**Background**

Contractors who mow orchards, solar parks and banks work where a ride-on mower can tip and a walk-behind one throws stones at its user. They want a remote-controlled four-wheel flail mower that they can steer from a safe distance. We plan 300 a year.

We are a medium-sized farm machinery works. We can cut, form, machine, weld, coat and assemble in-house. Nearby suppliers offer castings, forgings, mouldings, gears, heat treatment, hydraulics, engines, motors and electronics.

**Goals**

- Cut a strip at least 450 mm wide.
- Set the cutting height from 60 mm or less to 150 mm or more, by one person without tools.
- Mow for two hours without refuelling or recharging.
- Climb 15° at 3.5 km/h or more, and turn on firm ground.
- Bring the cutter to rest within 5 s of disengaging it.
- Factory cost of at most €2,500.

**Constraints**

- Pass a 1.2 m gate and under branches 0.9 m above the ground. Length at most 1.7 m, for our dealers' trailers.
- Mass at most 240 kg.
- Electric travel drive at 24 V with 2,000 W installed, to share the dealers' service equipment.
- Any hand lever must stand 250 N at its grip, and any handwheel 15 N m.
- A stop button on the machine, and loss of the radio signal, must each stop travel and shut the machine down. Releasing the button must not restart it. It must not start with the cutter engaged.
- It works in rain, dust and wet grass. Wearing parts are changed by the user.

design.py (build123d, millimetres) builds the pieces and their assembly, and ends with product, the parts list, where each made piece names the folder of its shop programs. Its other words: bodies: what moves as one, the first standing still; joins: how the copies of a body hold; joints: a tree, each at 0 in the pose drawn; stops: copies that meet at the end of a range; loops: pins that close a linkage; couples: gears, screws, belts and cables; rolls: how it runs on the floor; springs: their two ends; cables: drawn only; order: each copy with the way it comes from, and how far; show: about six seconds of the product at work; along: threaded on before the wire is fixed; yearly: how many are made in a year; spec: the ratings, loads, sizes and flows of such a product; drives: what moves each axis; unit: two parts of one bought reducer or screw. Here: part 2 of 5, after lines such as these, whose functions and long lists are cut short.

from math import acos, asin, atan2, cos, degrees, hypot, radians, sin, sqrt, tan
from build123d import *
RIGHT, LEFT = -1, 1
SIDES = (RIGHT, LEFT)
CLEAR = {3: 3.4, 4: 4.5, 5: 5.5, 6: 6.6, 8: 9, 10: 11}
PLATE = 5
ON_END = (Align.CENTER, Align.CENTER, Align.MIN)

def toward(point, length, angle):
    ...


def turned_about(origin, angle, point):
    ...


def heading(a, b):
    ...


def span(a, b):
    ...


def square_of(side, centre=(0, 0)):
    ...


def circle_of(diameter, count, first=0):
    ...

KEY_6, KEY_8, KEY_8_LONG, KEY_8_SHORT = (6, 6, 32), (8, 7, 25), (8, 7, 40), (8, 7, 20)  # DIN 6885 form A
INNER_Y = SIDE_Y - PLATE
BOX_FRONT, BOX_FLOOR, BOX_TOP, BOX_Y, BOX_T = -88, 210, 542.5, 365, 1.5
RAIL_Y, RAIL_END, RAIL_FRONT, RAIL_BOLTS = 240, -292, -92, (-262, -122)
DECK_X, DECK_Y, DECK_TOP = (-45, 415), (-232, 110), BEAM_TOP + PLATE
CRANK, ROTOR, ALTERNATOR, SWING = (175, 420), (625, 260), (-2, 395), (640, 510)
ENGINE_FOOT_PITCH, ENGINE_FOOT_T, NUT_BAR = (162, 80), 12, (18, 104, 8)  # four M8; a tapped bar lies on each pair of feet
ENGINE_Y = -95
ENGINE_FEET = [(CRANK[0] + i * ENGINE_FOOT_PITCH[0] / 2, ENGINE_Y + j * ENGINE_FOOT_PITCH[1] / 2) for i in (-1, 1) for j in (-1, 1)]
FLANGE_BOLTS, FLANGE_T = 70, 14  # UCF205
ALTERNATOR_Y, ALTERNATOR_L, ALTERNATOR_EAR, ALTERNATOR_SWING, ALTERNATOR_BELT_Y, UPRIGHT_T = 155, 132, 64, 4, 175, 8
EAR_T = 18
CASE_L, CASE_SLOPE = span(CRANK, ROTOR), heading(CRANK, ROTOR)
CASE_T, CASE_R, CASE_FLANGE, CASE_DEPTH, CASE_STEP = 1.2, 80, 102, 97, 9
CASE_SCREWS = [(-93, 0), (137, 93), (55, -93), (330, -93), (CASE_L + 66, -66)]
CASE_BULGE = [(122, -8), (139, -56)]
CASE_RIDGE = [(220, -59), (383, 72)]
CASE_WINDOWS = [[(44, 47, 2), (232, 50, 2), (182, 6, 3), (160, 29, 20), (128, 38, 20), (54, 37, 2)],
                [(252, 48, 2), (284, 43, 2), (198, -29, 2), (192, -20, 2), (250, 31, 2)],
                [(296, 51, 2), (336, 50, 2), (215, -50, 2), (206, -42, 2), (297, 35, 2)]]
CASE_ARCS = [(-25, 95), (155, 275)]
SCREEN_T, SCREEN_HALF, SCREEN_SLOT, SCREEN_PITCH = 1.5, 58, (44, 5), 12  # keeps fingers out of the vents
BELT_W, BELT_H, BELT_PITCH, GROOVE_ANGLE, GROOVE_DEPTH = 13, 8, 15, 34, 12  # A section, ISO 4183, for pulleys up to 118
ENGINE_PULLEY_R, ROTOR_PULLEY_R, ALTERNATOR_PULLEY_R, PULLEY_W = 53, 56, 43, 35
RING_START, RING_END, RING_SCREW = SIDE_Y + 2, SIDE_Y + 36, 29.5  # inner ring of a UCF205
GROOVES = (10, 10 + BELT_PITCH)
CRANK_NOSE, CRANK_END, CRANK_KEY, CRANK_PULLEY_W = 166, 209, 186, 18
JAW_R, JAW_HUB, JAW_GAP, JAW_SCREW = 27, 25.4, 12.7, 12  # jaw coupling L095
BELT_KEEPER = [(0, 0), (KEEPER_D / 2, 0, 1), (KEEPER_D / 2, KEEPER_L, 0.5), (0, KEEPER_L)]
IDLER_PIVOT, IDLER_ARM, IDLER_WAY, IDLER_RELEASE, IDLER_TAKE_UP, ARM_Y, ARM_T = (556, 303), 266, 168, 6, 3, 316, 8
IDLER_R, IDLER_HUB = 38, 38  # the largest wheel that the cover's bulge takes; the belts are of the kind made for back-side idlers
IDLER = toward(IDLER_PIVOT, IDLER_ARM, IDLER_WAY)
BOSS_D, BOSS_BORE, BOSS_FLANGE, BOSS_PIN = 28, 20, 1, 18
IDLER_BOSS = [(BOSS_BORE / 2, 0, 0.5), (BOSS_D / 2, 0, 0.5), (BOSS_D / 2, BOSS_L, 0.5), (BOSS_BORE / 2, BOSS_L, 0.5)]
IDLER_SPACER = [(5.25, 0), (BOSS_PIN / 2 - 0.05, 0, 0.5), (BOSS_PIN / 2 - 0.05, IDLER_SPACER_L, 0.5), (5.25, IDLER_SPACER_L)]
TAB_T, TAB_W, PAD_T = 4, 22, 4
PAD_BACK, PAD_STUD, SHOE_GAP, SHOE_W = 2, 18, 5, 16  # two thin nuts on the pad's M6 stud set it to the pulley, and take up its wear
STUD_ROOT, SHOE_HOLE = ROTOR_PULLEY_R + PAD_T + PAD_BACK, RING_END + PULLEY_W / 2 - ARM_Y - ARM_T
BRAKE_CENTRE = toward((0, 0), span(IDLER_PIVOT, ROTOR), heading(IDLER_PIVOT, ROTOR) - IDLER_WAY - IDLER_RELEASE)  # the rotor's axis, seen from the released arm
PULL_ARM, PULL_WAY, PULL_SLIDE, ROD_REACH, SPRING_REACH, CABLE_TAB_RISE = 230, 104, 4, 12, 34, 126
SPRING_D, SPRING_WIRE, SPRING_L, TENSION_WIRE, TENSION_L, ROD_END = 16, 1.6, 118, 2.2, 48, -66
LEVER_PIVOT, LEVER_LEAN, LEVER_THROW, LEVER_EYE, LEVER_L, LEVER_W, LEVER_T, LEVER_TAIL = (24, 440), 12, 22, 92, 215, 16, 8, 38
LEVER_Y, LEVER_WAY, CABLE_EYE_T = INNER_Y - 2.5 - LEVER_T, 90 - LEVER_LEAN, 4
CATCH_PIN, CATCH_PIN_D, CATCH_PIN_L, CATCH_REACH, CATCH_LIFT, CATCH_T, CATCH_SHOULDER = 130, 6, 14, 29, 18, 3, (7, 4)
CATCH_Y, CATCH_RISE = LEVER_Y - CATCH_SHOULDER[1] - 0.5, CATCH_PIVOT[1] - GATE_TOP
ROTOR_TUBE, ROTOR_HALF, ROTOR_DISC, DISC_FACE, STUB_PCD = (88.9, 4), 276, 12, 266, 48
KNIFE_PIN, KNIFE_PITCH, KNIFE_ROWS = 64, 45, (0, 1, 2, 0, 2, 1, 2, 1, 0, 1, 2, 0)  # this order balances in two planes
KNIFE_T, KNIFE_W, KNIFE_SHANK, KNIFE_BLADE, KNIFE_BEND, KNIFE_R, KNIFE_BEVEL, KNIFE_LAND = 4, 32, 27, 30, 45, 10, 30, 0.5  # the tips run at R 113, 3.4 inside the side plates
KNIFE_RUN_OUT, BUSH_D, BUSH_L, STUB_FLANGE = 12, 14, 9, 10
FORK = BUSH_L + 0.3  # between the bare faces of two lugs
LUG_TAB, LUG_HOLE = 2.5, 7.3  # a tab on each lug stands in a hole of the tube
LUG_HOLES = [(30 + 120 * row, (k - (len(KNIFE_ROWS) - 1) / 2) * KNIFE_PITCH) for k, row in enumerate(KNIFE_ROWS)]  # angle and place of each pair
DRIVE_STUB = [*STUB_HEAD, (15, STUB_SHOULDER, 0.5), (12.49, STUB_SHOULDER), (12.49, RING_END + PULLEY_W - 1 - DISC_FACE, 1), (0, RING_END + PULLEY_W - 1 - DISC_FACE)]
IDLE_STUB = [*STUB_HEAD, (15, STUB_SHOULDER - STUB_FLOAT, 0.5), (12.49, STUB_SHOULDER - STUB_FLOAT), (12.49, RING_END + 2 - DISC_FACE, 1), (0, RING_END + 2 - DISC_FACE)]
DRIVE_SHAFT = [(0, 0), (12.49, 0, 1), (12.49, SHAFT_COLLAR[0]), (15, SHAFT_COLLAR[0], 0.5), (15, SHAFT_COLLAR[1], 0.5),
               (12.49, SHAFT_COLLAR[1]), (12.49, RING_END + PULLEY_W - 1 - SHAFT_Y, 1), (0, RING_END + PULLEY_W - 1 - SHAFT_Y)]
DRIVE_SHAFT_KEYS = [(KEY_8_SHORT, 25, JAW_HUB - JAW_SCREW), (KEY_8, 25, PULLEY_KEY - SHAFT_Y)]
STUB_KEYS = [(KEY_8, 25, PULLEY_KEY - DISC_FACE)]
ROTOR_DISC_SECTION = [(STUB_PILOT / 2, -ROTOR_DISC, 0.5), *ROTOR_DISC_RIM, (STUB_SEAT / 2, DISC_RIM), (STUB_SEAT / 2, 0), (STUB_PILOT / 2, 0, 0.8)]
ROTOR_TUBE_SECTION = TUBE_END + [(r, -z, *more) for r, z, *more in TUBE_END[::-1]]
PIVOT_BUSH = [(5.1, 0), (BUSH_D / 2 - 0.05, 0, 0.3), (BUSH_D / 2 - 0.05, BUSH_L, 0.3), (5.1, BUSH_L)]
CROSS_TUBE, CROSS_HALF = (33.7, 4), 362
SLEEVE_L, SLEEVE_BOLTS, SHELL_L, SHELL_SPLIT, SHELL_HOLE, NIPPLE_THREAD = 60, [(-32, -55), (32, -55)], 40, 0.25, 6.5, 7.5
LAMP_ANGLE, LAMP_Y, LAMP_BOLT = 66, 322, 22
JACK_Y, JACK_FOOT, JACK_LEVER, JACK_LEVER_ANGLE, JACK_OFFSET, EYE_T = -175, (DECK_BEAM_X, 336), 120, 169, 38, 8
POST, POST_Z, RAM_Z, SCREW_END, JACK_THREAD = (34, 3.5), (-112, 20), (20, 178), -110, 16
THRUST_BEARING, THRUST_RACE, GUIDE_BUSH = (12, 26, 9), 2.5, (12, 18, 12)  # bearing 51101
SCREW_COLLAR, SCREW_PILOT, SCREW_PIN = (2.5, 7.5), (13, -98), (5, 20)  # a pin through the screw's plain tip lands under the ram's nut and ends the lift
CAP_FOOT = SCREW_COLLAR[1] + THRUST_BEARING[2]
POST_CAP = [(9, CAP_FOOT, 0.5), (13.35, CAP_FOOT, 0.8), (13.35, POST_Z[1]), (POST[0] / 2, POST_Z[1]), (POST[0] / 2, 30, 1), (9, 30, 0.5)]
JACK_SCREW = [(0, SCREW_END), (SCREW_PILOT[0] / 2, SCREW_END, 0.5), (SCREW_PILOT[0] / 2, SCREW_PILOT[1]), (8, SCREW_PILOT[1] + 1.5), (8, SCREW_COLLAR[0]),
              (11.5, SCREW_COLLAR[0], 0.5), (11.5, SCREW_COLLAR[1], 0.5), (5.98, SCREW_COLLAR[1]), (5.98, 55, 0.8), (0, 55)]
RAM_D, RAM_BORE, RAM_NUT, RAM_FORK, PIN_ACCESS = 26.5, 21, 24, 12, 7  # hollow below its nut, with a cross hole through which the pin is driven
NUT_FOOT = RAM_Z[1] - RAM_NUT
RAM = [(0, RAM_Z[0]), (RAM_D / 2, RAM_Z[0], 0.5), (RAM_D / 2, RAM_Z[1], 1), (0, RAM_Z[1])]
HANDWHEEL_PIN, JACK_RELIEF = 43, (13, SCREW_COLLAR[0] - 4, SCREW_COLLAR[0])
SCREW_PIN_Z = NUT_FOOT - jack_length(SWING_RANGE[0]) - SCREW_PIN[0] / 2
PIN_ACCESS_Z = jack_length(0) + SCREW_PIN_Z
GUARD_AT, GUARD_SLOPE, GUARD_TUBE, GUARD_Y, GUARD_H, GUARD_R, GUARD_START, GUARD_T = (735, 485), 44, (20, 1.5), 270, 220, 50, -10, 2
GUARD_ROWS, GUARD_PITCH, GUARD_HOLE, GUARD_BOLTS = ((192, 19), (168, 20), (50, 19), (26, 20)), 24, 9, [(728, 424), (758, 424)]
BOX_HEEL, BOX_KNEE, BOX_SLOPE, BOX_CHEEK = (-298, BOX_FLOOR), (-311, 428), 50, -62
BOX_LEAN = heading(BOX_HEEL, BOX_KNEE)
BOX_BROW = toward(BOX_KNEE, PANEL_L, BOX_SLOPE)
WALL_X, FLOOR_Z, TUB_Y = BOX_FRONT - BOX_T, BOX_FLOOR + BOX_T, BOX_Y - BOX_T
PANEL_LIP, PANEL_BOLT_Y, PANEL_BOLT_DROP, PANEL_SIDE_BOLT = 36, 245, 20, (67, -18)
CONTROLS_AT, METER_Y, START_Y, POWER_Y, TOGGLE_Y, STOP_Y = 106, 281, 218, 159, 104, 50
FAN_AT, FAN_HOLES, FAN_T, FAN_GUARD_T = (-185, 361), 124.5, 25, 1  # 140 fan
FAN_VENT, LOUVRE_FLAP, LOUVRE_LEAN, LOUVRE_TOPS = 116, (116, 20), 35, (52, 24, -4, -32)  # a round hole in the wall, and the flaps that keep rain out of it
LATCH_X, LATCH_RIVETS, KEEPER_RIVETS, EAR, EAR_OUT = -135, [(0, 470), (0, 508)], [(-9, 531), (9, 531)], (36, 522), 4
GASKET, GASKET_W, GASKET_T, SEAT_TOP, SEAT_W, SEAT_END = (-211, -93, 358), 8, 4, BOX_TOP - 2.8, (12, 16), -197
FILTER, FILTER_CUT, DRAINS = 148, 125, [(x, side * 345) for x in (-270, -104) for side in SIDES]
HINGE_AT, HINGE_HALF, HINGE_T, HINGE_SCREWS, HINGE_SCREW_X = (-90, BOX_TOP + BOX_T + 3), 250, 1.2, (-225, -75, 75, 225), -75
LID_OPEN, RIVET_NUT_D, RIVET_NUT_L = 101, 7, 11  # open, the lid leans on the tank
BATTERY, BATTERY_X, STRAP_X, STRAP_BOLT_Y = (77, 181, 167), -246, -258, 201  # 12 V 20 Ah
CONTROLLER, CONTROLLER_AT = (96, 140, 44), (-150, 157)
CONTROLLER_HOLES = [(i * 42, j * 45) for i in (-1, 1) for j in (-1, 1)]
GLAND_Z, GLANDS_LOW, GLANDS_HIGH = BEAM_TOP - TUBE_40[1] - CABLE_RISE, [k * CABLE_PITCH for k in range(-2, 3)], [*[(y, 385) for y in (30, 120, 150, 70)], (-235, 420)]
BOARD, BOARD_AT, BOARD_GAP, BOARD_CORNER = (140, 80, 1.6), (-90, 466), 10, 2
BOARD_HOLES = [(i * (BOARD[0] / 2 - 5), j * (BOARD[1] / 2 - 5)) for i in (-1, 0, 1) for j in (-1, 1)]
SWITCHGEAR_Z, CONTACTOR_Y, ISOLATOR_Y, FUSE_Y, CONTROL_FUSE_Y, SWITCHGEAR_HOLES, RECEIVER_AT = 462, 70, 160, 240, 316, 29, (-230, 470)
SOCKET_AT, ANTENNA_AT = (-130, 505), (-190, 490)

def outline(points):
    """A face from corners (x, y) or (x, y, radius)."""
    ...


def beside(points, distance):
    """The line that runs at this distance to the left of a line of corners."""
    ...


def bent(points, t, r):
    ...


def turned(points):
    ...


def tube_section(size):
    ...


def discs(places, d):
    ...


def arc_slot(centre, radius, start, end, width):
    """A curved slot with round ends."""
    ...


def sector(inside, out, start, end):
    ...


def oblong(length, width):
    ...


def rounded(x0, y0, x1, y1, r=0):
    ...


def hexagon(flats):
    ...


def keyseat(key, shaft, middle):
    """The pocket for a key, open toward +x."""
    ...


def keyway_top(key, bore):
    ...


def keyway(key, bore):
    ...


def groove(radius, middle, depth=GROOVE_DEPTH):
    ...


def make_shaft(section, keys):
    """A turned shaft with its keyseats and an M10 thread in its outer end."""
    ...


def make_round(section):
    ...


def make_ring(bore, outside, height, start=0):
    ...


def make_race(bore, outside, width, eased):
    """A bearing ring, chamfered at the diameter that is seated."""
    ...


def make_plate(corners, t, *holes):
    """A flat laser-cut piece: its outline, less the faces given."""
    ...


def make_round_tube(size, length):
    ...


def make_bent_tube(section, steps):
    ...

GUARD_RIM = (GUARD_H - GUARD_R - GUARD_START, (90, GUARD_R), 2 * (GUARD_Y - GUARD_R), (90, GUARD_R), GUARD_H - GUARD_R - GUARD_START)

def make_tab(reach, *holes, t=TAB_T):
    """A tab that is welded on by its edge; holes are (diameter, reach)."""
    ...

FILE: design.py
def make_sleeve_flange():
    return make_plate([(-24, -2), (-45, -45, 10), (-45, -67, 8), (45, -67, 8), (45, -45, 10), (24, -2)], PLATE, discs([(0, 0)], 50.4), discs(SLEEVE_BOLTS, CLEAR[8]))


def make_grease_nipple():
    with BuildPart() as part:
        revolve(turned([(0, -NIPPLE_THREAD), (3, -NIPPLE_THREAD), (3, 0), (2.2, 0), (2.2, 6), (3.2, 7.5), (2.2, 10), (0, 10)]), Axis.Z)
        extrude(hexagon(8), 4)
    return part.part


def make_jack_lever():
    with BuildPart() as part:
        extrude(outline([(-26, -28, 25), (JACK_LEVER + 16, -15, 15), (JACK_LEVER + 16, 15, 15), (-26, 28, 25)]), PLATE)
        extrude(discs([(0, 0)], CROSS_TUBE[0] + 0.3) + discs([(JACK_LEVER, 0)], 10.5), PLATE, mode=Mode.SUBTRACT)
    return part.part


def make_jack_lug():
    foot = DECK_TOP - JACK_FOOT[1]
    return make_plate([(-20, foot), (15, foot), (15, 15, 14), (-15, 15, 14)], PLATE, discs([(0, 0)], 10.5))


def make_eye(reach, half, *notches):
    return make_plate([(-reach, -half), (15, -15, 13), (15, 15, 13), (-reach, half)], EYE_T, discs([(0, 0)], BUSH_D + 0.3), *notches)


def make_post_eye():
    return make_eye(JACK_OFFSET - POST[0] / 2, 18)


def make_ram_eye():  # a fork that straddles the ram's foot
    reach, half = RAM_Z[0] + RAM_FORK, RAM_D / 2 + 0.15
    return make_eye(reach, 22, [rounded(-reach, -half, -RAM_Z[0], half)])


def make_post():
    return make_round_tube(POST, POST_Z[1] - POST_Z[0])


def make_post_cap():
    return make_round(POST_CAP)


def make_thrust_race(start, height, bore):
    return make_ring(bore, THRUST_BEARING[1], height, CAP_FOOT - THRUST_BEARING[2] + start)


def make_jack_screw():
    d, low, high = JACK_RELIEF
    with BuildPart() as part:
        revolve(turned(JACK_SCREW), Axis.Z)
        revolve(turned([(d / 2, low), (9, low), (9, high), (d / 2, high)]), Axis.Z, mode=Mode.SUBTRACT)
        extrude(Plane.XZ * discs([(0, HANDWHEEL_PIN)], 4)[0], 8, both=True, mode=Mode.SUBTRACT)
        extrude(Plane.XZ * discs([(0, SCREW_PIN_Z)], SCREW_PIN[0])[0], 8, both=True, mode=Mode.SUBTRACT)
    return part.part


def make_screw_pin():
    d, length = SCREW_PIN
    return make_round([(d / 2 - 1, 0), (d / 2, 0, 0.4), (d / 2, length, 0.4), (d / 2 - 1, length)])


def make_ram():
    with BuildPart() as part:
        revolve(turned(RAM), Axis.Z)
        with Locations((0, 0, RAM_Z[1])):
            Hole(JACK_THREAD / 2, RAM_NUT)
        extrude(discs([(0, 0)], RAM_BORE), NUT_FOOT, mode=Mode.SUBTRACT)
        extrude(Plane.XZ * discs([(0, PIN_ACCESS_Z)], PIN_ACCESS)[0], RAM_D, both=True, mode=Mode.SUBTRACT)
    return part.part


def make_handwheel():
    with BuildPart() as part:
        revolve(turned([(6, 30.3), (14, 30.3, 1), (14, 55, 2), (6, 55)]), Axis.Z)
        revolve(Plane.XZ * rounded(48, 58, 58, 72, 4), Axis.Z)
        spoke = extrude(Plane.XZ * outline([(10, 47), (52, 61), (52, 67), (10, 54)]), 6, both=True, mode=Mode.PRIVATE)
        with PolarLocations(0, 3, 0):
            add(spoke)
        extrude(Plane.XZ * discs([(0, HANDWHEEL_PIN)], 4)[0], 15, both=True, mode=Mode.SUBTRACT)
    return part.part


def make_guard_rim():
    return make_bent_tube(tube_section(GUARD_TUBE), GUARD_RIM)


def make_guard_plate():
    r = GUARD_TUBE[0] / 2
    holes = [(u, (k - (count - 1) / 2) * GUARD_PITCH) for u, count in GUARD_ROWS for k in range(count)]
    return make_plate([(5, r - GUARD_Y, 2), (GUARD_H - r, r - GUARD_Y, GUARD_R - r), (GUARD_H - r, GUARD_Y - r, GUARD_R - r), (5, GUARD_Y - r, 2)], GUARD_T, discs(holes, GUARD_HOLE))


def make_guard_foot():
    corners = [(714, 410, 6), (772, 410, 6), (*turned_about(GUARD_AT, GUARD_SLOPE, (42, -14)), 8), (*turned_about(GUARD_AT, GUARD_SLOPE, (42, 12)), 6),
               (*turned_about(GUARD_AT, GUARD_SLOPE, (-16, 12)), 8)]
    return make_plate(corners, PLATE, discs(GUARD_BOLTS, CLEAR[8]))


def make_lamp_tab():
    return make_plate([(-14, 0), (14, 0), (12, LAMP_BOLT + 12, 11), (-12, LAMP_BOLT + 12, 11)], PLATE, discs([(0, LAMP_BOLT)], CLEAR[8]))


def make_lamp():
    """Along z, about the bolt of its foot; y is up."""
    with BuildPart() as part:
        with Locations((0, 42, 0)):
            add(make_round([(0, -66), (6, -66), (6, -58), (14, -56), (23, -46), (23, -38), (20, -38), (20, -34), (25, -34), (25, 10), (0, 10)]))
            with Locations((0, 0, -12)), PolarLocations(25, 12, 15):
                Box(4, 2.5, 44)
        extrude(Plane.XY.offset(10) * rounded(-27, 15, 27, 69, 8), 16)
        extrude(Plane.XY.offset(26) * discs([(0, 42)], 46)[0], -3, mode=Mode.SUBTRACT)
        extrude(Plane.YZ * outline([(-10, -11, 9), (24, -24), (24, 10), (-10, 11, 9)]), -12)
        extrude(Plane.YZ * discs([(0, 0)], CLEAR[8])[0], -12, mode=Mode.SUBTRACT)
    return part.part


def make_lamp_lens():
    return make_round([(0, 23), (23, 23), (23, 26), (14, 28), (0, 29)])


# ================================================================ rotor
def lug_holes():
    """Where the lugs' tabs stand in the rotor tube: angle and height."""
    return [(angle, z + side * (FORK + PLATE) / 2) for angle, z in LUG_HOLES for side in SIDES]


def make_rotor_tube():
    with BuildPart() as part:
        revolve(turned(ROTOR_TUBE_SECTION), Axis.Z)
        with Locations([Rot(0, 0, angle) * Pos(ROTOR_TUBE[0] / 2, 0, z) * Rot(0, 90, 0) for angle, z in lug_holes()]):
            Hole(LUG_HOLE / 2, ROTOR_TUBE[1] + 2)
    return part.part


def make_rotor_disc():
    with BuildPart() as part:
        revolve(turned(ROTOR_DISC_SECTION), Axis.Z)
        extrude(discs(circle_of(STUB_PCD, 4, 45), 8), -ROTOR_DISC, mode=Mode.SUBTRACT)
    return part.part


def make_stub(shaft):
    with BuildPart() as part:
        add(shaft)
        extrude(discs(circle_of(STUB_PCD, 4, 45), CLEAR[8]), STUB_FLANGE, mode=Mode.SUBTRACT)
    return part.part


def make_drive_stub():
    return make_stub(make_shaft(DRIVE_STUB, STUB_KEYS))


def make_idle_stub():
    return make_stub(make_round(IDLE_STUB))


def make_knife_lug():
    seat = ROTOR_TUBE[0] / 2 - KNIFE_PIN
    with BuildPart() as part:
        add(make_plate([(-30, -19), (15, -15, 14), (15, 15, 14), (-30, 19)], PLATE, discs([(0, 0)], 10.5), discs([(-KNIFE_PIN, 0)], ROTOR_TUBE[0])))
        extrude(rounded(seat - LUG_TAB, -PLATE / 2, seat + 1, PLATE / 2), PLATE)
    return part.part


KNIFE_LINE = [(-15, 0), (KNIFE_SHANK, 0), toward((KNIFE_SHANK, 0), KNIFE_BLADE, KNIFE_BEND)]


def make_knife_blank():
    with BuildPart() as part:
        extrude(Plane.XZ * bent(KNIFE_LINE, KNIFE_T, KNIFE_R), KNIFE_W / 2, both=True)
        extrude(outline([(-15, -KNIFE_W / 2, 15), (90, -KNIFE_W / 2), (90, KNIFE_W / 2), (-15, KNIFE_W / 2, 15)]), 40, mode=Mode.INTERSECT)
        Hole(BUSH_D / 2 + 0.25)
    return part.part


def make_knife():
    blade = Pos(KNIFE_SHANK, 0, 0) * Rot(0, -KNIFE_BEND, 0)
    edge = KNIFE_T - KNIFE_LAND
    with BuildPart() as part:
        add(make_knife_blank())
        for side in SIDES:
            wedge = outline([(side * KNIFE_W / 2, edge), (side * (KNIFE_W / 2 - edge / tan(radians(KNIFE_BEVEL))), 0), (side * KNIFE_W / 2, 0)])
            extrude(blade * (Plane.YZ.offset(-KNIFE_RUN_OUT) * wedge), KNIFE_RUN_OUT + KNIFE_BLADE + 2, mode=Mode.SUBTRACT)
    return part.part


def make_pivot_bush():
    return make_round(PIVOT_BUSH)


def make_flange_bearing():
    with BuildPart() as part:
        extrude(rounded(-47.5, -47.5, 47.5, 47.5, 12), FLANGE_T)
        Cylinder(34, 27, align=ON_END)
        extrude(discs([(0, 0)], 34.2) + discs(square_of(FLANGE_BOLTS), 12), 27, mode=Mode.SUBTRACT)
    return part.part


def make_flange_bearing_ring():
    with BuildPart() as part:
        add(make_race(25, 34, RING_END - RING_START, 25))
        with Locations(Pos(0, 17, RING_SCREW) * Rot(-90, 0, 0)):
            Hole(3, 6)
    return part.part


# ================================================================ belt drive
COUPLING_GROOVE = ALTERNATOR_BELT_Y - CRANK_NOSE


def pulley_outside(radius, grooves=GROOVES, width=PULLEY_W):
    return [(radius, 0, 0.5), *[p for middle in grooves for p in groove(radius, middle)], (radius, width, 0.5)]


def bored(outside, bore):
    return [*outside, (bore / 2, outside[-1][1], 0.5), (bore / 2, 0, 0.5)]


def make_keyed(outside, bore, key):
    with BuildPart() as part:
        revolve(turned(bored(outside, bore)), Axis.Z)
        extrude(keyway(key, bore), outside[-1][1], mode=Mode.SUBTRACT)
    return part.part


def make_engine_pulley():
    return make_keyed(pulley_outside(ENGINE_PULLEY_R), 25, KEY_8)


def make_rotor_pulley():
    return make_keyed(pulley_outside(ROTOR_PULLEY_R), 25, KEY_8)


def make_coupling_pulley():
    return make_keyed(pulley_outside(ENGINE_PULLEY_R, [COUPLING_GROOVE], CRANK_PULLEY_W), 20, KEY_6)


def make_jaw_hub(bore, key):
    with BuildPart() as part:
        add(make_keyed([(JAW_R, 0, 1), (JAW_R, JAW_HUB)], bore, key))
        extrude([Pos(0, 0, JAW_HUB) * sector(16, JAW_R, a + 10, a + 50) for a in (0, 120, 240)], JAW_GAP - 1)
        with Locations(Pos(JAW_R, 0, JAW_SCREW) * Rot(0, 90, 0)):
            Hole(3, JAW_R - keyway_top(key, bore))
    return part.part


def make_spider():
    with BuildPart() as part:
        Cylinder(15.5, JAW_GAP, align=ON_END)
        extrude([sector(14, JAW_R, a - 10, a + 10) for a in range(0, 360, 60)], JAW_GAP)
    return part.part


def make_belt_keeper():
    return make_shaft(BELT_KEEPER, [])


def make_drive_shaft():
    return make_shaft(DRIVE_SHAFT, DRIVE_SHAFT_KEYS)


def make_belt(wheels):
    """A V-belt whose back runs anticlockwise round (centre, radius); a negative radius presses on its back."""
    pairs = list(zip(wheels, wheels[1:] + wheels[:1]))
    normals = [heading(a, b) - degrees(acos((r - q) / span(a, b))) for (a, r), (b, q) in pairs]
    edges = []
    for ((a, r), (b, q)), before, normal in zip(pairs, normals[-1:] + normals, normals):
        wrap = (normal - before) % 360 if r > 0 else -((before - normal) % 360)
        edges += [Edge.make_line(toward(a, r, normal), toward(b, q, normal)), Edge.make_three_point_arc(*(toward(a, r, before + wrap * share) for share in (0, 0.5, 1)))]
    start = Plane(edges[0] @ 0, x_dir=(*toward((0, 0), 1, normals[0]), 0), z_dir=edges[0] % 0)
    with BuildPart() as part:
        sweep(start * outline(groove(0, 0, BELT_H)), Wire(edges))
    return part.part


def make_cutter_belt():
    return make_belt([(ROTOR, ROTOR_PULLEY_R), (CRANK, ENGINE_PULLEY_R), (IDLER, -IDLER_R)])


def make_alternator_belt():
    return make_belt([(CRANK, ENGINE_PULLEY_R), (ALTERNATOR, ALTERNATOR_PULLEY_R)])


def make_idler_arm():
    toe = BRAKE_CENTRE[1] + TAB_W / 2 + 4
    return make_plate([(-22, -22, 20), (IDLER_ARM + 15, -14, 13), (IDLER_ARM + 15, 14, 13), (32, 21, 20), (4, toe, 6), (-22, toe, 6)], ARM_T,
                      discs([(0, 0)], BOSS_D + 0.4), discs([(IDLER_ARM, 0)], 10.5))


def make_idler_boss():
    return make_round(IDLER_BOSS)


def make_boss_bush():
    return make_round([(BOSS_PIN / 2, -11), (BOSS_BORE / 2 + 0.02, -11, 0.5), (BOSS_BORE / 2 + 0.02, 0), (13, 0), (13, BOSS_FLANGE), (BOSS_PIN / 2, BOSS_FLANGE)])


def make_idler_spacer():
    return make_round(IDLER_SPACER)


def make_idler_wheel():
    low, high = 2, IDLER_HUB - 0.5
    return make_round([(8.6, 8), (20, 8), (20, 17), (IDLER_R - 2.5, 17), (IDLER_R - 2.5, low), (IDLER_R, low, 1), (IDLER_R, high, 1), (IDLER_R - 2.5, high), (IDLER_R - 2.5, 22),
                       (20, 22), (20, 31), (8.6, 31)])


def make_pull_lug():
    inset = ARM_Y - INNER_Y
    return make_tab(inset + SPRING_REACH, (CLEAR[6], inset + ROD_REACH), (5, inset + SPRING_REACH), t=PLATE)


def make_brake_shoe():
    return make_plate([(-SHOE_W / 2, 0), (SHOE_W / 2, 0), (SHOE_W / 2, SHOE_HOLE + SHOE_W / 2, 2), (-SHOE_W / 2, SHOE_HOLE + SHOE_W / 2, 2)], TAB_T, discs([(0, SHOE_HOLE)], CLEAR[6]))


def make_brake_pad():
    """About the axis of the pulley that it brakes"""
    with BuildPart() as part:
        extrude(rounded(ROTOR_PULLEY_R - 4, -TAB_W / 2, ROTOR_PULLEY_R + PAD_T, TAB_W / 2), PULLEY_W)
        Hole(ROTOR_PULLEY_R)
    return part.part


def make_pad_back():
    """The steel back that the pad comes bonded to, with its stud, about the same axis"""
    with BuildPart() as part:
        extrude(rounded(STUD_ROOT - PAD_BACK, -TAB_W / 2, STUD_ROOT, TAB_W / 2), PULLEY_W)
        extrude(Plane.YZ.offset(STUD_ROOT) * discs([(0, PULLEY_W / 2)], 6)[0], PAD_STUD)
        chamfer(part.faces().sort_by(Axis.X)[-1].edges(), 0.6)
    return part.part


def make_idler_spring():
    return make_ring(SPRING_D - 2 * SPRING_WIRE, SPRING_D, SPRING_L)


def make_tension_spring():
    return make_ring(SPRING_D - 2 * TENSION_WIRE, SPRING_D, TENSION_L)


def make_cable_stud():
    """The cable's lower end, about the top of the pull lug, on which its collar lands when the clutch is released"""
    with BuildPart() as part:
        revolve(turned([(0, ROD_END), (3, ROD_END, 0.6), (3, PULL_SLIDE + 20, 1), (0, PULL_SLIDE + 20)]), Axis.Z)
        extrude(Plane.XY.offset(PULL_SLIDE) * hexagon(10), 4)
    return part.part


def make_clutch_lever():
    half = LEVER_W / 2
    edge = [(-LEVER_TAIL, half, 3), (-20, half, 6), (0, 16, 14), (40, half, 10), (LEVER_L, half, 3)]
    return make_plate([(x, -y, r) for x, y, r in edge] + edge[::-1], LEVER_T, discs([(0, 0)], BUSH_D), discs([(LEVER_EYE, 0)], 6.2), discs([(CATCH_PIN, 0)], CATCH_PIN_D))


def make_catch():
    """Its weight drops it over the lever's pin; the nose rides up on the pin, and a thumb on the tail lifts it."""
    hook = CATCH_REACH + CATCH_PIN_D / 2 + 0.1
    tail = turned_about((0, 0), -CATCH_LIFT, (-20, -CATCH_RISE))
    return make_plate([tail, (0, -9, 10), (12, -9, 2), (16, -CATCH_RISE), (22, -CATCH_RISE), (hook - 8, 4, 2), (hook, 4, 1), (hook, -5.5), (hook + 1, -5.5), (hook + 14, 4, 2),
                       (hook + 10, 10, 3), (0, 9, 10), (tail[0], 4, 3)], CATCH_T, discs([(0, 0)], CATCH_SHOULDER[0] + 0.3))


def make_shoulder_screw():
    d, length = CATCH_SHOULDER
    with BuildPart() as part:
        revolve(turned([(0, -7), (2.5, -7, 0.5), (2.5, 0), (d / 2, 0), (d / 2, length), (5.5, length), (5.5, length + 2.7, 0.5), (0, length + 2.7)]), Axis.Z)
        extrude(Plane.XY.offset(length + 2.7) * rounded(-6, -0.6, 6, 0.6), -1.3, mode=Mode.SUBTRACT)
    return part.part


def make_grip():
    rows = ((-57, 14, 10), (-47, 14, 10), (-43, 11, 8), (-10, 14, 10), (27, 17, 11), (36, 12, 8))
    with BuildPart() as part:
        loft([Plane.YZ.offset(LEVER_L + x) * rounded(-w, -h, w, h, h - 2) for x, w, h in rows], ruled=True)
        extrude(Plane.YZ * rounded(0.25 - LEVER_W / 2, 0.15 - LEVER_T / 2, LEVER_W / 2 - 0.25, LEVER_T / 2 - 0.15), LEVER_L, mode=Mode.SUBTRACT)
    return part.part


def make_cable_eye():
    with BuildPart() as part:
        extrude(discs([(0, 0)], 14), CABLE_EYE_T)
        extrude(rounded(0, -3.5, 22, 3.5), CABLE_EYE_T)
        Hole(3.1)
    return part.part


def make_cable_adjuster():
    with BuildPart() as part:
        Cylinder(3, 32, align=(Align.CENTER, Align.CENTER, Align.CENTER))
        extrude(Plane.XY.offset(16) * hexagon(10), 6)
        extrude(Plane.XY.offset(22) * discs([(0, 0)], 9)[0], 10)
        Hole(1.25)
        with Locations((0, 0, 32)):
            Hole(3.6, 9)
    return part.part


def make_stadium(profile, a, b):
    """The solid that a half section (radius, height) sweeps round the line from a to b."""
    length = span(a, b)
    with BuildPart() as part:
        whole = profile[1:-1] + [(-p[0], *p[1:]) for p in profile[-2:0:-1]]
        extrude(Plane.YZ * outline(whole), length)
        end = revolve(Plane.YZ * outline(profile), Axis.Z, 180)
        add(Pos(length, 0, 0) * Rot(0, 0, 180) * end)
    return Pos(*a) * Rot(0, 0, heading(a, b)) * part.part

def make_cover_form(inward, flange=CASE_FLANGE, under=-5):
    """What lies under the belt cover's outer face (inward 0) or under its inner face (inward CASE_T)."""
    def half(line, radii):
        points = beside(line, inward)
        return [(0, under), (points[0][0], under), points[0], *[(*p, r - inward if r > 0 else inward - r) for p, r in zip(points[1:-1], radii)], (0, points[-1][1])]

    def boss(r, base, top):
        return half([(r + top - base + 4, base - 4), (r, top), (0, top)], [4])

    drop = CASE_DEPTH - CASE_STEP
    ridge = Pos(*CASE_RIDGE[0]) * Rot(0, 0, heading(*CASE_RIDGE) - 90)
    step = beside([(500, drop), (18, drop), (-12, CASE_DEPTH + 6)], inward)
    with BuildPart() as part:
        add(make_stadium(half([(flange, CASE_T), (CASE_R + 1, CASE_T), (CASE_R - 2, CASE_DEPTH - 2), (0, CASE_DEPTH - 2)], [-5, 19]), (0, 0), (CASE_L, 0)))
        add(make_stadium(half([(57, CASE_DEPTH - 4), (53, CASE_DEPTH), (0, CASE_DEPTH)], [4]), (0, 0), (CASE_L - 60, 0)) & Pos(0, 0, 95) * Box(2000, 400, 14, mode=Mode.PRIVATE))
        extrude(ridge * (Plane.XZ * outline([step[0], (*step[1], 10 + inward), step[2], (step[2][0], 130), (500, 130)])), 400, both=True, mode=Mode.SUBTRACT)
        add(make_stadium(half([(flange - 57, CASE_T), (39, CASE_T), (35, CASE_DEPTH + 3), (0, CASE_DEPTH + 3)], [-4, 9]), *CASE_BULGE))
        revolve(Plane.XZ * outline(boss(22, CASE_DEPTH, CASE_DEPTH + 3)), Axis.Z)
        add(Pos(CASE_L, 0) * revolve(Plane.XZ * outline(boss(34, drop, drop + 4)), Axis.Z, mode=Mode.PRIVATE))
    return part.part


def cover_windows():
    """The cover's vents: two turning arrows and three slots, as corner lists."""
    def arrow(start, end):
        along = [start + (end - 14 - start) * k / 6 for k in range(7)]
        spot = lambda r, a: toward((0, 0), r, a)
        return [*[spot(44, a) for a in along], spot(48, end - 14), spot(40.5, end), spot(33, end - 14), *[spot(37, a) for a in along[::-1]]]
    return [arrow(*arc) for arc in CASE_ARCS] + CASE_WINDOWS


def make_belt_cover():
    with BuildPart() as part:
        add(make_cover_form(0))
        add(make_cover_form(CASE_T, under=-6), mode=Mode.SUBTRACT)
        extrude([Plane.XY.offset(70) * outline(w) for w in cover_windows()], 40, mode=Mode.SUBTRACT)
        extrude(discs(CASE_SCREWS, CLEAR[6]), CASE_T, mode=Mode.SUBTRACT)
    return part.part


def make_vent_screen():
    ridge = lambda t: CASE_RIDGE[0][0] + (t - CASE_RIDGE[0][1]) / tan(radians(heading(*CASE_RIDGE)))
    half, row = SCREEN_HALF, SCREEN_SLOT[0] / 2 + 4
    slots = [Pos(s, side * row) * Rot(0, 0, 90) * oblong(*SCREEN_SLOT) for side in SIDES for s in range(-18, round(ridge(side * row - row)) - 4, SCREEN_PITCH)]
    return make_plate([(-half, -half, half), (ridge(-half), -half, 3), (ridge(half), half, 3), (-half, half, half)], SCREEN_T, slots)


# ================================================================ engine and alternator, bought; about the crankshaft
CYLINDER = Pos(0, ENGINE_Y, 0) * Rot(0, 60, 0)
CRANK_HEIGHT = CRANK[1] - DECK_TOP


def make_crankcase():
    with BuildPart() as part:
        extrude(Plane.XZ.offset(-10) * outline([(-64, -CRANK_HEIGHT), (64, -CRANK_HEIGHT), (64, -66), (100, -40, 30), (100, 98, 30), (-104, 98, 50), (-104, -40, 30), (-64, -66)]), 172)
        extrude(Plane.XY.offset(-CRANK_HEIGHT) * rounded(-96, -150, 96, -40, 10), ENGINE_FOOT_T)
        extrude(Plane.XZ.offset(162) * discs([(0, 0)], 88)[0], 2)
        extrude([Plane.XZ.offset(162) * f for f in discs([(-88, 50), (-88, -28), (-50, 86), (40, 86), (86, 50), (86, -28), (-48, -72), (48, -72)], 15)], 4)
        extrude([Plane.XY.offset(90) * rounded(x, -150, x + 22, -10, 4) for x in (-92, -50)], TANK_FOOT - 90)
        extrude(Plane.XZ.offset(60) * discs([(-118, 92)], 62)[0], -80)
        extrude([Plane.XY.offset(-CRANK_HEIGHT) * f for f in discs([(x - CRANK[0], y) for x, y in ENGINE_FEET], CLEAR[8])], ENGINE_FOOT_T, mode=Mode.SUBTRACT)
        extrude(Plane.XZ * discs([(0, 0)], 25.1)[0], 180, mode=Mode.SUBTRACT)
        extrude(Plane.XZ.offset(59.8) * discs([(0, 0)], 112)[0], 70.4, mode=Mode.SUBTRACT)
    return part.part


def make_crankshaft():
    with BuildPart() as part:
        revolve(turned([(0, 2), (12.5, 2), (12.5, 60), (54, 60), (54, 130), (12.5, 130), (12.5, CRANK_NOSE), (9.985, CRANK_NOSE), (9.985, CRANK_END, 1), (0, CRANK_END)]), Axis.Z)
        extrude(keyseat(KEY_6, 20, CRANK_KEY), 6, mode=Mode.SUBTRACT)
    return part.part


def make_cylinder():
    with BuildPart() as part:
        extrude(CYLINDER * (Plane.XY.offset(80) * rounded(-52, -52, 52, 52, 20)), 130)
        extrude([CYLINDER * (Plane.XY.offset(z) * rounded(-76, -76, 66, 72, 14)) for z in range(104, 204, 11)], 4)
        extrude(CYLINDER * (Plane.XY.offset(210) * rounded(-46, -48, 46, 48, 16)), 24)
        extrude(Plane.XY.offset(110) * discs([(128, -152)], 46)[0], 110)
        extrude(Plane.XY.offset(130) * discs([(130, 40)], 44)[0], 56)
        extrude(Plane.XZ.offset(40) * discs([(130, 140)], 36)[0], -80)
        extrude(Plane.XZ.offset(172) * Pos(100, 122) * hexagon(13), 8)
        extrude(Plane.XZ.offset(-8) * outline([(0, 90), (0, 196, 8), (62, 196, 8), (110, 110)]), 150)
        add(make_crankcase(), mode=Mode.SUBTRACT)
    return max(part.part.solids(), key=lambda s: s.volume)


def make_fan_shroud():
    with BuildPart() as part:
        revolve(turned([(0, 10), (84, 10), (84, 22), (104, 22), (104, 130, 14), (82, 130), (78, 180, 14), (0, 180)]), Axis.Z)
        with Locations(Pos(0, 0, 180)), PolarLocations(46, 14):
            Box(30, 7, 6, mode=Mode.SUBTRACT)
    return part.part


TANK_FOOT, TANK_SEAM, TANK_TOP = 134, 232, 337
TANK = (-246, -210, -4, 114)
TANK_CAP = (-130, -60)


def make_fuel_tank():
    x0, y0, x1, y1 = TANK
    row = lambda z, inset: Plane.XY.offset(z) * rounded(x0 + inset, y0 + inset, x1 - inset, y1 - inset, 60 - inset)
    with BuildPart() as part:
        extrude(row(TANK_SEAM, 0), 5)
        extrude(row(TANK_SEAM + 5, 5), TANK_TOP - TANK_SEAM - 5, taper=4.5)
        fillet(part.edges().group_by(Axis.Z)[-1], 42)
        panel = extrude(row(TANK_SEAM + 5, 3.5), 50, taper=4.5, mode=Mode.PRIVATE)
        add(panel & extrude(Plane.YZ.offset(x0) * outline([(y0 + 62, TANK_SEAM), (y1 - 62, TANK_SEAM), (y1 - 62, TANK_SEAM + 50, 30), (y0 + 62, TANK_SEAM + 50, 30)]), 20, mode=Mode.PRIVATE))
        extrude(-row(TANK_SEAM, 4), TANK_SEAM - TANK_FOOT, taper=10)
        fillet(part.edges().group_by(Axis.Z)[0], 14)
        extrude(Plane.XZ.offset(-y0) * outline([(-160, TANK_FOOT), (-120, TANK_FOOT + 22, 30), (x1, TANK_FOOT + 22), (x1, TANK_FOOT)]), -48, mode=Mode.SUBTRACT)
    return part.part


def make_tank_cap():
    with BuildPart() as part:
        revolve(turned([(0, 0), (30, 0), (30, 4), (38, 4), (38, 15, 3), (0, 15)]), Axis.Z)
        with Locations((0, 0, 10)), PolarLocations(41, 8):
            Cylinder(6, 14, mode=Mode.SUBTRACT)
    return part.part


CAGE = (68, -202, 238, -12, 202, 358)


def make_muffler():
    with BuildPart() as part:
        extrude(Plane.XY.offset(220) * rounded(80, -186, 214, -26, 22), 112)
        fillet(part.edges().group_by(Axis.Z)[-1], 14)
        extrude([Plane.XZ.offset(170) * f for f in discs([(100, 260), (198, 264)], 12)], 29)
        extrude(Plane.YZ.offset(210) * discs([(-110, 290)], 26)[0], 20)
    return part.part


def make_muffler_cage():
    x0, y0, x1, y1, z0, z1 = CAGE
    bar = 5
    cells = lambda a, b, n: [(a + (b - a) * k / n + bar / 2, a + (b - a) * (k + 1) / n - bar / 2) for k in range(n)]
    rows = cells(z0 + 4, z1 - 26, 3) + [(z1 - 26 + bar / 2, z1 + 1)]
    with BuildPart() as part:
        for skin, mode in ((0, Mode.ADD), (3, Mode.SUBTRACT)):
            loft([Plane.XY.offset(z) * rounded(x0 + skin + i, y0 + skin + i, x1 - skin - i, y1 - skin - i, 13 - skin - i)
                  for z, i in ((z0 - skin, 0), (z1 - 12, 0), (z1 - 4 - skin / 2, 2.5), (z1 - skin, 8))], ruled=True, mode=mode)
        for a, b in cells(x0 + 12, x1 - 12, 4):
            for low, high in rows:
                for face, depth in ((y0 - 1, 26), (y1 + 1, -26)):
                    if not (face < y0 and (low, high) == rows[1] and (a < x0 + 20 or b > x1 - 20)):
                        extrude(Plane.XZ.offset(-face) * rounded(a, low, b, high), -depth, mode=Mode.SUBTRACT)
            extrude([Plane.XY.offset(z1 - 4) * rounded(a, c, b, d) for c, d in cells(y0 + 28, y1 - 28, 3)], 5, mode=Mode.SUBTRACT)
        for c, d in cells(y0 + 12, y1 - 12, 4):
            for face, depth in ((x0 - 1, 9), (x1 + 1, -9)):
                extrude([Plane.YZ.offset(face) * rounded(c, low, d, high) for low, high in rows], depth, mode=Mode.SUBTRACT)
        extrude([Plane.XZ.offset(-y0) * Pos(*p) * hexagon(12) for p in ((100, 260), (198, 264))], 6)
    return part.part


def make_air_cleaner():
    with BuildPart() as part:
        extrude(Plane.XY.offset(186) * rounded(76, -4, 226, 120, 24), 160)
        fillet(part.edges().group_by(Axis.Z)[-1], 16)
    return part.part


def make_alternator():
    """It swings about its lower ear to tighten the belt."""
    low, high = (0, -ALTERNATOR_EAR), (0, ALTERNATOR_EAR)
    with BuildPart() as part:
        revolve(turned([(0, -ALTERNATOR_L), (44, -ALTERNATOR_L, 6), (44, 20 - ALTERNATOR_L), (52, 20 - ALTERNATOR_L, 3), (52, 0, 2), (20, 0), (20, 10), (8.55, 10), (8.55, -15),
                        (36, -15), (36, -95), (0, -95)]), Axis.Z)
        extrude([rounded(-11, -ALTERNATOR_EAR - 11, 11, -40, 10), rounded(-20, 40, 20, ALTERNATOR_EAR + 11, 10)], -EAR_T)
        extrude(discs([low], 8.4) + [arc_slot(low, span(low, high), 90 - ALTERNATOR_SWING, 90 + ALTERNATOR_SWING, 8.4)], EAR_T, dir=(0, 0, -1), mode=Mode.SUBTRACT)
    return part.part


def make_alternator_rotor():
    middle = ALTERNATOR_BELT_Y - ALTERNATOR_Y
    return make_round([(0, -94.8), (35, -94.8), (35, -15.2), (8.5, -15.2), (8.5, middle - 9), (ALTERNATOR_PULLEY_R, middle - 9), *groove(ALTERNATOR_PULLEY_R, middle),
                       (ALTERNATOR_PULLEY_R, middle + 9), (11, middle + 9), (11, middle + 13), (0, middle + 13)])


# ================================================================ electrical box
PANEL = Plane((BOX_KNEE[0], 0, BOX_KNEE[1]), x_dir=(cos(radians(BOX_SLOPE)), 0, sin(radians(BOX_SLOPE))), z_dir=(-sin(radians(BOX_SLOPE)), 0, cos(radians(BOX_SLOPE))))
REAR = Plane((BOX_KNEE[0], 0, BOX_KNEE[1]), x_dir=(cos(radians(BOX_LEAN)), 0, sin(radians(BOX_LEAN))), z_dir=(-sin(radians(BOX_LEAN)), 0, cos(radians(BOX_LEAN))))
FRONT_WALL = Plane((WALL_X, 0, 0), x_dir=(0, 1, 0), z_dir=(1, 0, 0))
FLOOR_SEAM = (BOX_HEEL[0] + 16, BOX_FLOOR)
PANEL_KNEE = toward(BOX_KNEE, BOX_T / sin(radians(BOX_LEAN - BOX_SLOPE)), BOX_SLOPE)
CONTROLLER_SCREWS = [(CONTROLLER_AT[0] + x, side * CONTROLLER_AT[1] + y) for side in SIDES for x, y in CONTROLLER_HOLES]
BOARD_SCREWS = [(BOARD_AT[0] + y, BOARD_AT[1] + z) for y, z in BOARD_HOLES]
SWITCHGEAR_SCREWS = [(y + s * SWITCHGEAR_HOLES, SWITCHGEAR_Z) for y in (CONTACTOR_Y, ISOLATOR_Y, FUSE_Y, CONTROL_FUSE_Y) for s in SIDES]
GLANDS = [(y, GLAND_Z) for y in GLANDS_LOW] + GLANDS_HIGH
FLOOR_BOLTS = [(x, side * RAIL_Y) for side in SIDES for x in RAIL_BOLTS]
STRAP_BOLTS = [(STRAP_X, side * STRAP_BOLT_Y) for side in SIDES]


def make_box_tub():
    with BuildPart() as part:
        extrude(Plane.XZ * bent([FLOOR_SEAM, (BOX_FRONT, BOX_FLOOR), (BOX_FRONT, BOX_TOP), (BOX_CHEEK, BOX_TOP)], BOX_T, BOX_T), TUB_Y, both=True)
        extrude([Plane.XY.offset(BOX_TOP) * f for f in discs([(HINGE_SCREW_X, y) for y in HINGE_SCREWS], RIVET_NUT_D + 4)], BOX_T, mode=Mode.SUBTRACT)
        floor = discs(FLOOR_BOLTS, 10) + discs(STRAP_BOLTS, 8.7) + discs(CONTROLLER_SCREWS, 5.4) + discs(DRAINS, 6)
        extrude([Plane.XY.offset(BOX_FLOOR) * f for f in floor], BOX_T, mode=Mode.SUBTRACT)
        extrude([FRONT_WALL * f for f in discs(GLANDS, 16.3) + discs(BOARD_SCREWS, 4.2) + discs(SWITCHGEAR_SCREWS, 5.4)], BOX_T, mode=Mode.SUBTRACT)
    return part.part


def make_rear_wall():
    with BuildPart() as part:
        extrude(Plane.XZ * bent([BOX_KNEE, BOX_HEEL, FLOOR_SEAM], BOX_T, BOX_T), TUB_Y, both=True)
        extrude([REAR * f for f in discs([(-PANEL_BOLT_DROP, s * PANEL_BOLT_Y) for s in SIDES], CLEAR[8])], -BOX_T, mode=Mode.SUBTRACT)
    return part.part


def make_lid_seat():
    front, side = WALL_X - SEAT_W[0], TUB_Y - SEAT_W[1]
    half = [(WALL_X, TUB_Y), (SEAT_END + 0.5, TUB_Y), (SEAT_END + 0.5, side), (front, side, 4)]
    return make_plate(half + [(x, -y, *r) for x, y, *r in half[::-1]], BOX_T)


def make_gasket():
    rear, front, half = GASKET
    with BuildPart() as part:
        extrude(rounded(rear, -half, front, half, 2), GASKET_T)
        extrude(rounded(rear + GASKET_W, GASKET_W - half, front - GASKET_W, half - GASKET_W), GASKET_T, mode=Mode.SUBTRACT)
    return part.part


def make_filter():
    """A louvre whose slats shed water, with a filter mat behind it"""
    half, cut = FILTER / 2, FILTER_CUT / 2
    with BuildPart() as part:
        extrude(rounded(-half, -half, half, half, 5), 6)
        extrude(rounded(0.2 - cut, 0.2 - cut, cut - 0.2, cut - 0.2), -18)
        extrude([Plane.XY.offset(-BOX_T) * rounded(-20, s * (cut - 1), 20, s * (cut + 0.6)) for s in SIDES], -3)
        extrude([Plane.YZ * outline([(y, 6), (y + 7, 6), (y + 17, -4), (y + 10, -4)]) for y in range(-58, 42, 11)], cut - 6, both=True, mode=Mode.SUBTRACT)
    return part.part


def make_fan_louvre():
    """Its flaps are cut free on three sides and bent outward, the lowest first, so that water drips off their lips"""
    width, length = LOUVRE_FLAP
    with BuildPart() as part:
        add(make_plate([(*p, 7) for p in ((-70, -70), (70, -70), (70, 70), (-70, 70))], BOX_T, discs(square_of(FAN_HOLES), CLEAR[4]),
                       [rounded(-width / 2, top - length, width / 2, top + 1) for top in LOUVRE_TOPS]))
        for top in LOUVRE_TOPS:
            flap = [toward((top, 0), length, 180 - LOUVRE_LEAN), (top, 0), (top + 3, 0)]
            extrude(Plane.YZ * bent(flap, BOX_T, BOX_T), width / 2 - 0.5, both=True)
    return part.part


def make_box_wall(side):
    drain = [(GASKET[1], BOX_TOP), (GASKET[1], SEAT_TOP), (WALL_X, SEAT_TOP), (WALL_X, BOX_TOP)]
    corners = [(*BOX_HEEL, 2), (*BOX_KNEE, 2), (*BOX_BROW, 2), *drain, (BOX_CHEEK, BOX_TOP, 2), (BOX_CHEEK, BOX_FLOOR, 2)]
    holes = [discs([turned_about(BOX_KNEE, BOX_SLOPE, PANEL_SIDE_BOLT)], CLEAR[8])]
    if side == RIGHT:
        holes += [discs([FAN_AT], FAN_VENT), discs(square_of(FAN_HOLES, FAN_AT), CLEAR[4]), discs([(LATCH_X + x, z) for x, z in LATCH_RIVETS], 3.2)]
    else:
        holes += [[Pos(*FAN_AT) * rounded(-FILTER_CUT / 2, -FILTER_CUT / 2, FILTER_CUT / 2, FILTER_CUT / 2)], discs([SOCKET_AT], 19.2), discs([ANTENNA_AT], 12.2)]
    return make_plate(corners, BOX_T, *holes)


def make_right_wall():
    return make_box_wall(RIGHT)


def make_left_wall():
    return make_box_wall(LEFT)


PANEL_HOLES = {START_Y: 19.2, POWER_Y: 22.3, TOGGLE_Y: 12.2, STOP_Y: 22.3}
METER_CUT = (30, 60)


def make_panel():
    brow = toward(BOX_KNEE, (SEAT_TOP - BOX_KNEE[1]) / sin(radians(BOX_SLOPE)), BOX_SLOPE)
    line = [(SEAT_END, SEAT_TOP), brow, PANEL_KNEE, toward(PANEL_KNEE, -PANEL_LIP, BOX_LEAN)]
    edge, (u, w) = TUB_Y - 0.5, PANEL_SIDE_BOLT
    with BuildPart() as part:
        extrude(Plane.XZ * bent(line, BOX_T, BOX_T), edge, both=True)
        for side in SIDES:
            extrude(PANEL * rounded(u - 22, side * (TUB_Y - 6), u + 22, side * BOX_Y), -BOX_T, mode=Mode.SUBTRACT)
            tab = [(side * (TUB_Y - 7), 0), (side * TUB_Y, 0), (side * TUB_Y, w - 14)][::-side]
            extrude(PANEL * (Plane.YZ.offset(u - 20) * bent(tab, BOX_T, BOX_T)), 40)
            extrude(PANEL * (Plane.XZ.offset(-side * TUB_Y) * discs([(u, w)], CLEAR[8])[0]), 2, both=True, mode=Mode.SUBTRACT)
        cuts = [rounded(CONTROLS_AT - METER_CUT[0] / 2, METER_Y - METER_CUT[1] / 2, CONTROLS_AT + METER_CUT[0] / 2, METER_Y + METER_CUT[1] / 2)]
        extrude([PANEL * f for f in cuts + [discs([(CONTROLS_AT, y)], d)[0] for y, d in PANEL_HOLES.items()]], -BOX_T, mode=Mode.SUBTRACT)
        extrude([REAR * f for f in discs([(-PANEL_BOLT_DROP, s * PANEL_BOLT_Y) for s in SIDES], CLEAR[8])], -2 * BOX_T, mode=Mode.SUBTRACT)
    return part.part


def make_lid():
    top, brow = BOX_TOP + BOX_T, (BOX_BROW[0] - 3, BOX_TOP + BOX_T)
    with BuildPart() as part:
        extrude(Plane.XZ * bent([(WALL_X - 2, top), brow, toward(brow, -15, BOX_SLOPE)], BOX_T, BOX_T), BOX_Y, both=True)
        extrude(Plane.YZ.offset(LATCH_X - EAR[0] / 2) * bent([(-BOX_Y, top), (-BOX_Y - EAR_OUT, top), (-BOX_Y - EAR_OUT, EAR[1])], BOX_T, BOX_T), EAR[0])
        extrude([Plane.XZ.offset(BOX_Y + EAR_OUT) * f for f in discs([(LATCH_X + x, z) for x, z in KEEPER_RIVETS], 3.2)], -BOX_T, mode=Mode.SUBTRACT)
    return part.part


def make_hinge_leaf(way):
    """One leaf of the piano hinge, along z; the fixed one (way 1) holds the pin."""
    knuckles = 20
    step = 2 * HINGE_HALF / knuckles
    with BuildPart() as part:
        extrude(rounded(way * 3.2, -3, way * 22, HINGE_T - 3), HINGE_HALF, both=True)
        for k in range(way > 0, knuckles, 2):
            low = Plane.XY.offset(-HINGE_HALF + k * step + 0.2)
            extrude(low * discs([(0, 0)], 6)[0], step - 0.4)
            extrude(low * rounded(0, -3, way * 4, HINGE_T - 3), step - 0.4)
        Cylinder(1.5 if way > 0 else 1.55, 2 * HINGE_HALF, mode=Mode.ADD if way > 0 else Mode.SUBTRACT)
        if way > 0:
            extrude([Plane.XZ * f for f in discs([(HINGE_SCREW_X - HINGE_AT[0], y) for y in HINGE_SCREWS], CLEAR[5])], 4, mode=Mode.SUBTRACT)
    return part.part


LATCH_PIVOT = (452, 9)


def make_latch_base():
    with BuildPart() as part:
        extrude(outline([(-13, 440, 12), (13, 440, 12), (13, 514, 3), (-13, 514, 3)]), 1.5)
        extrude([Plane.YZ.offset(x) * outline([(446, 1), (462, 1), (457, 13, 4), (447, 13, 4)]) for x in (-11.5, 10)], 1.5)
        extrude(Plane.YZ * discs([LATCH_PIVOT], 3)[0], 11, both=True)
        extrude(discs(LATCH_RIVETS, 3.2), 1.5, mode=Mode.SUBTRACT)
    return part.part


def make_latch_lever():
    with BuildPart() as part:
        extrude(Plane.YZ * outline([(447.5, 5, 3), (492, 6), (497, 6, 3), (497, 15, 4), (470, 12, 30), (447.5, 13, 3)]), 9.8, both=True)
        extrude(Plane.YZ * discs([LATCH_PIVOT], 3.1)[0], 11, both=True, mode=Mode.SUBTRACT)
        extrude(Plane.YZ * Pos(463, 15) * tube_section((13, 3)), 0.8, both=True)  # eye for a padlock
        extrude(Plane.XY.offset(6.5) * Face(rounded(-16, 488, 16, 527, 4).outer_wire(), [rounded(-13, 491, 13, 524.2, 2).outer_wire()]), 3)
    return part.part


def make_latch_keeper():
    with BuildPart() as part:
        extrude(outline([(-7, 522), (7, 522), (16, 531, 3), (12, 538, 6), (-12, 538, 6), (-16, 531, 3)]), 1.5)
        extrude(Plane.YZ * outline([(522, 0), (524, 0), (524, 6), (522.5, 10.5), (522, 10.5)]), 7, both=True)  # its ramp draws the lid down on the gasket
        extrude(discs(KEEPER_RIVETS, 3.2), 1.5, mode=Mode.SUBTRACT)
    return part.part


BATTERY_Z = FLOOR_Z + BOX_T
BATTERY_HALF = BATTERY[1] + 0.1


def make_battery_tray():
    half = BATTERY[0] / 2 + 0.3 + BOX_T
    with BuildPart() as part:
        extrude(Plane.XZ * bent([(-half, 24), (-half, 0), (half, 0), (half, 24)], BOX_T, BOX_T), BATTERY_HALF - 4, both=True)
    return part.part


def make_battery_strap():
    leg, top = BATTERY_HALF + 0.2, BOX_T + BATTERY[2]
    with BuildPart() as part:
        extrude(Plane.YZ * bent([(-STRAP_BOLT_Y - 11, 0), (-leg, 0), (-leg, top), (leg, top), (leg, 0), (STRAP_BOLT_Y + 11, 0)], BOX_T, BOX_T), 15, both=True)
        extrude(discs([(0, s * STRAP_BOLT_Y) for s in SIDES], CLEAR[6]), BOX_T, mode=Mode.SUBTRACT)
    return part.part


BATTERY_POSTS = [(24, -70), (24, 70)]


def make_battery():
    with BuildPart() as part:
        extrude(rounded(-BATTERY[0] / 2, -BATTERY[1] / 2, BATTERY[0] / 2, BATTERY[1] / 2, 4), BATTERY[2])
        chamfer(part.edges().filter_by(Plane.XY), 1.5)
        extrude([Plane.XY.offset(BATTERY[2]) * f for f in discs(BATTERY_POSTS, 14)], 6)
    return part.part


def make_controller():
    w, length, h = CONTROLLER
    with BuildPart() as part:
        extrude(rounded(-w / 2, -length / 2, w / 2, length / 2, 4), 3)
        extrude(rounded(-35, -length / 2, 35, length / 2, 3), h - 8)
        extrude([Plane.XY.offset(h - 8) * rounded(x - 1, -30, x + 1, 30) for x in range(-32, 33, 8)], 8)
        extrude([Plane.XY.offset(h - 8) * rounded(-30, y - 9, 30, y + 9, 2) for y in (-50, 50)], 8)
        extrude(discs(CONTROLLER_HOLES, CLEAR[4]), 3, mode=Mode.SUBTRACT)
    return part.part


def make_switchgear(body, height):
    """Contactor, isolator or fuse holder: a foot with two screw holes, a body and two M6 studs."""
    with BuildPart() as part:
        extrude(rounded(-SWITCHGEAR_HOLES - 7, -12, SWITCHGEAR_HOLES + 7, 12, 6), 4)
        extrude(body, height)
        extrude([Plane.XY.offset(height) * f for f in discs([(-12, 0), (12, 0)], 10)], 8)
        extrude(discs([(s * SWITCHGEAR_HOLES, 0) for s in SIDES], CLEAR[4]), 4, mode=Mode.SUBTRACT)
    return part.part


def make_receiver():
    with BuildPart() as part:
        extrude(rounded(-24, -16, 24, 16, 3), 14)
    return part.part


def make_control_board():
    return make_plate([(i * BOARD[0] / 2, j * BOARD[1] / 2, BOARD_CORNER) for i, j in ((-1, -1), (1, -1), (1, 1), (-1, 1))], BOARD[2], discs(BOARD_HOLES, 3.2))


def make_fan():
    with BuildPart() as part:
        extrude(rounded(-70, -70, 70, 70, 7), FAN_T)
        extrude(discs([(0, 0)], 134) + discs(square_of(FAN_HOLES), CLEAR[4]), FAN_T, mode=Mode.SUBTRACT)
        Cylinder(22, FAN_T - 2, align=ON_END)
        with PolarLocations(44, 4, 45):
            Box(50, 6, 3, align=ON_END)
        with Locations([Rot(0, 0, 360 * k / 7) * Pos(42, 0, 14) * Rot(30, 0, 0) for k in range(7)]):
            Box(44, 28, 1.5)
    return part.part


def make_fan_guard():
    slots = [sector(r, r + 7, a + 6, a + 84) for r in range(14, 62, 9) for a in (45, 135, 225, 315)]
    return make_plate([(*p, 7) for p in ((-70, -70), (70, -70), (70, 70), (-70, 70))], FAN_GUARD_T, slots, discs(square_of(FAN_HOLES), CLEAR[4]))


def make_panel_switch(thread, bezel, proud, depth):
    """A round switch or socket whose threaded barrel passes through the sheet at z = 0."""
    return make_round([(0, -depth), (thread / 2 - 2, -depth), (thread / 2 - 2, -14), (thread / 2, -14), (thread / 2, 0), (bezel / 2, 0), (bezel / 2, proud, proud / 3), (0, proud)])


def make_lock_nut(thread, flats, height):
    with BuildPart() as part:
        extrude(hexagon(flats), height)
        Hole(thread / 2)
    return part.part


def make_stop_knob():
    return make_round([(0, 6), (21, 6), (21, 11, 1), (13, 18), (12, 30, 2), (7, 30), (7, 32, 1), (0, 32)])


def make_meter():
    w, length = METER_CUT
    with BuildPart() as part:
        extrude(rounded(-w / 2, -length / 2, w / 2, length / 2), -20)
        extrude(rounded(-w / 2 - 4, -length / 2 - 4, w / 2 + 4, length / 2 + 4, 2), 4)
        extrude(Plane.XY.offset(4) * rounded(-12, -26, 12, 26), -1, mode=Mode.SUBTRACT)
        extrude([Plane.XY.offset(-BOX_T) * rounded(-6, s * length / 2, 6, s * (length / 2 + 0.6)) for s in SIDES], -3)
    return part.part


def make_transmitter():
    with BuildPart() as part:
        loft([Plane.YZ.offset(x) * rounded(-w, 22 - h, w, 22 + h, w - 2) for x, w, h in ((-62, 6, 8), (-54, 12, 17), (-30, 15, 22), (36, 15, 22), (54, 13, 18), (62, 7, 10))], ruled=True)
    return part.part


def make_transmitter_keys():
    with BuildPart() as part:
        extrude(Plane.XZ.offset(15) * rounded(-28, 14, 22, 30, 6), 1)
        extrude(Plane.XZ.offset(16) * discs([(8, 22)], 16)[0], 14)
        extrude([Plane.XZ.offset(16) * f for f in discs([(-22, 22), (-10, 26), (-10, 18)], 6)], 3)
    return part.part


# ================================================================ standard fasteners
HEXAGON = {4: (7, 2.8, 3.2), 5: (8, 3.5, 4.7), 6: (10, 4, 5.2), 8: (13, 5.3, 6.8), 10: (16, 6.4, 8.4)}  # across flats, head, nut
WASHER = {5: (5.3, 10, 1), 8: (8.4, 16, 1.6), 10: (10.5, 20, 2)}
LARGE_WASHER, WELD_NUT_H = {6: (6.4, 18, 1.6), 10: (10.5, 30, 2.5)}, 6.5
PAN_HEAD = {3: (5.6, 2.4), 4: (8, 3.1), 5: (9.5, 3.7)}
NYLON_TOP = {4: 5, 6: 7, 8: 9.2, 10: 11.4}


def make_bolt(d, length):
    with BuildPart() as part:
        extrude(hexagon(HEXAGON[d][0]), HEXAGON[d][1])
        extrude(discs([(0, 0)], d), -length)
    return part.part
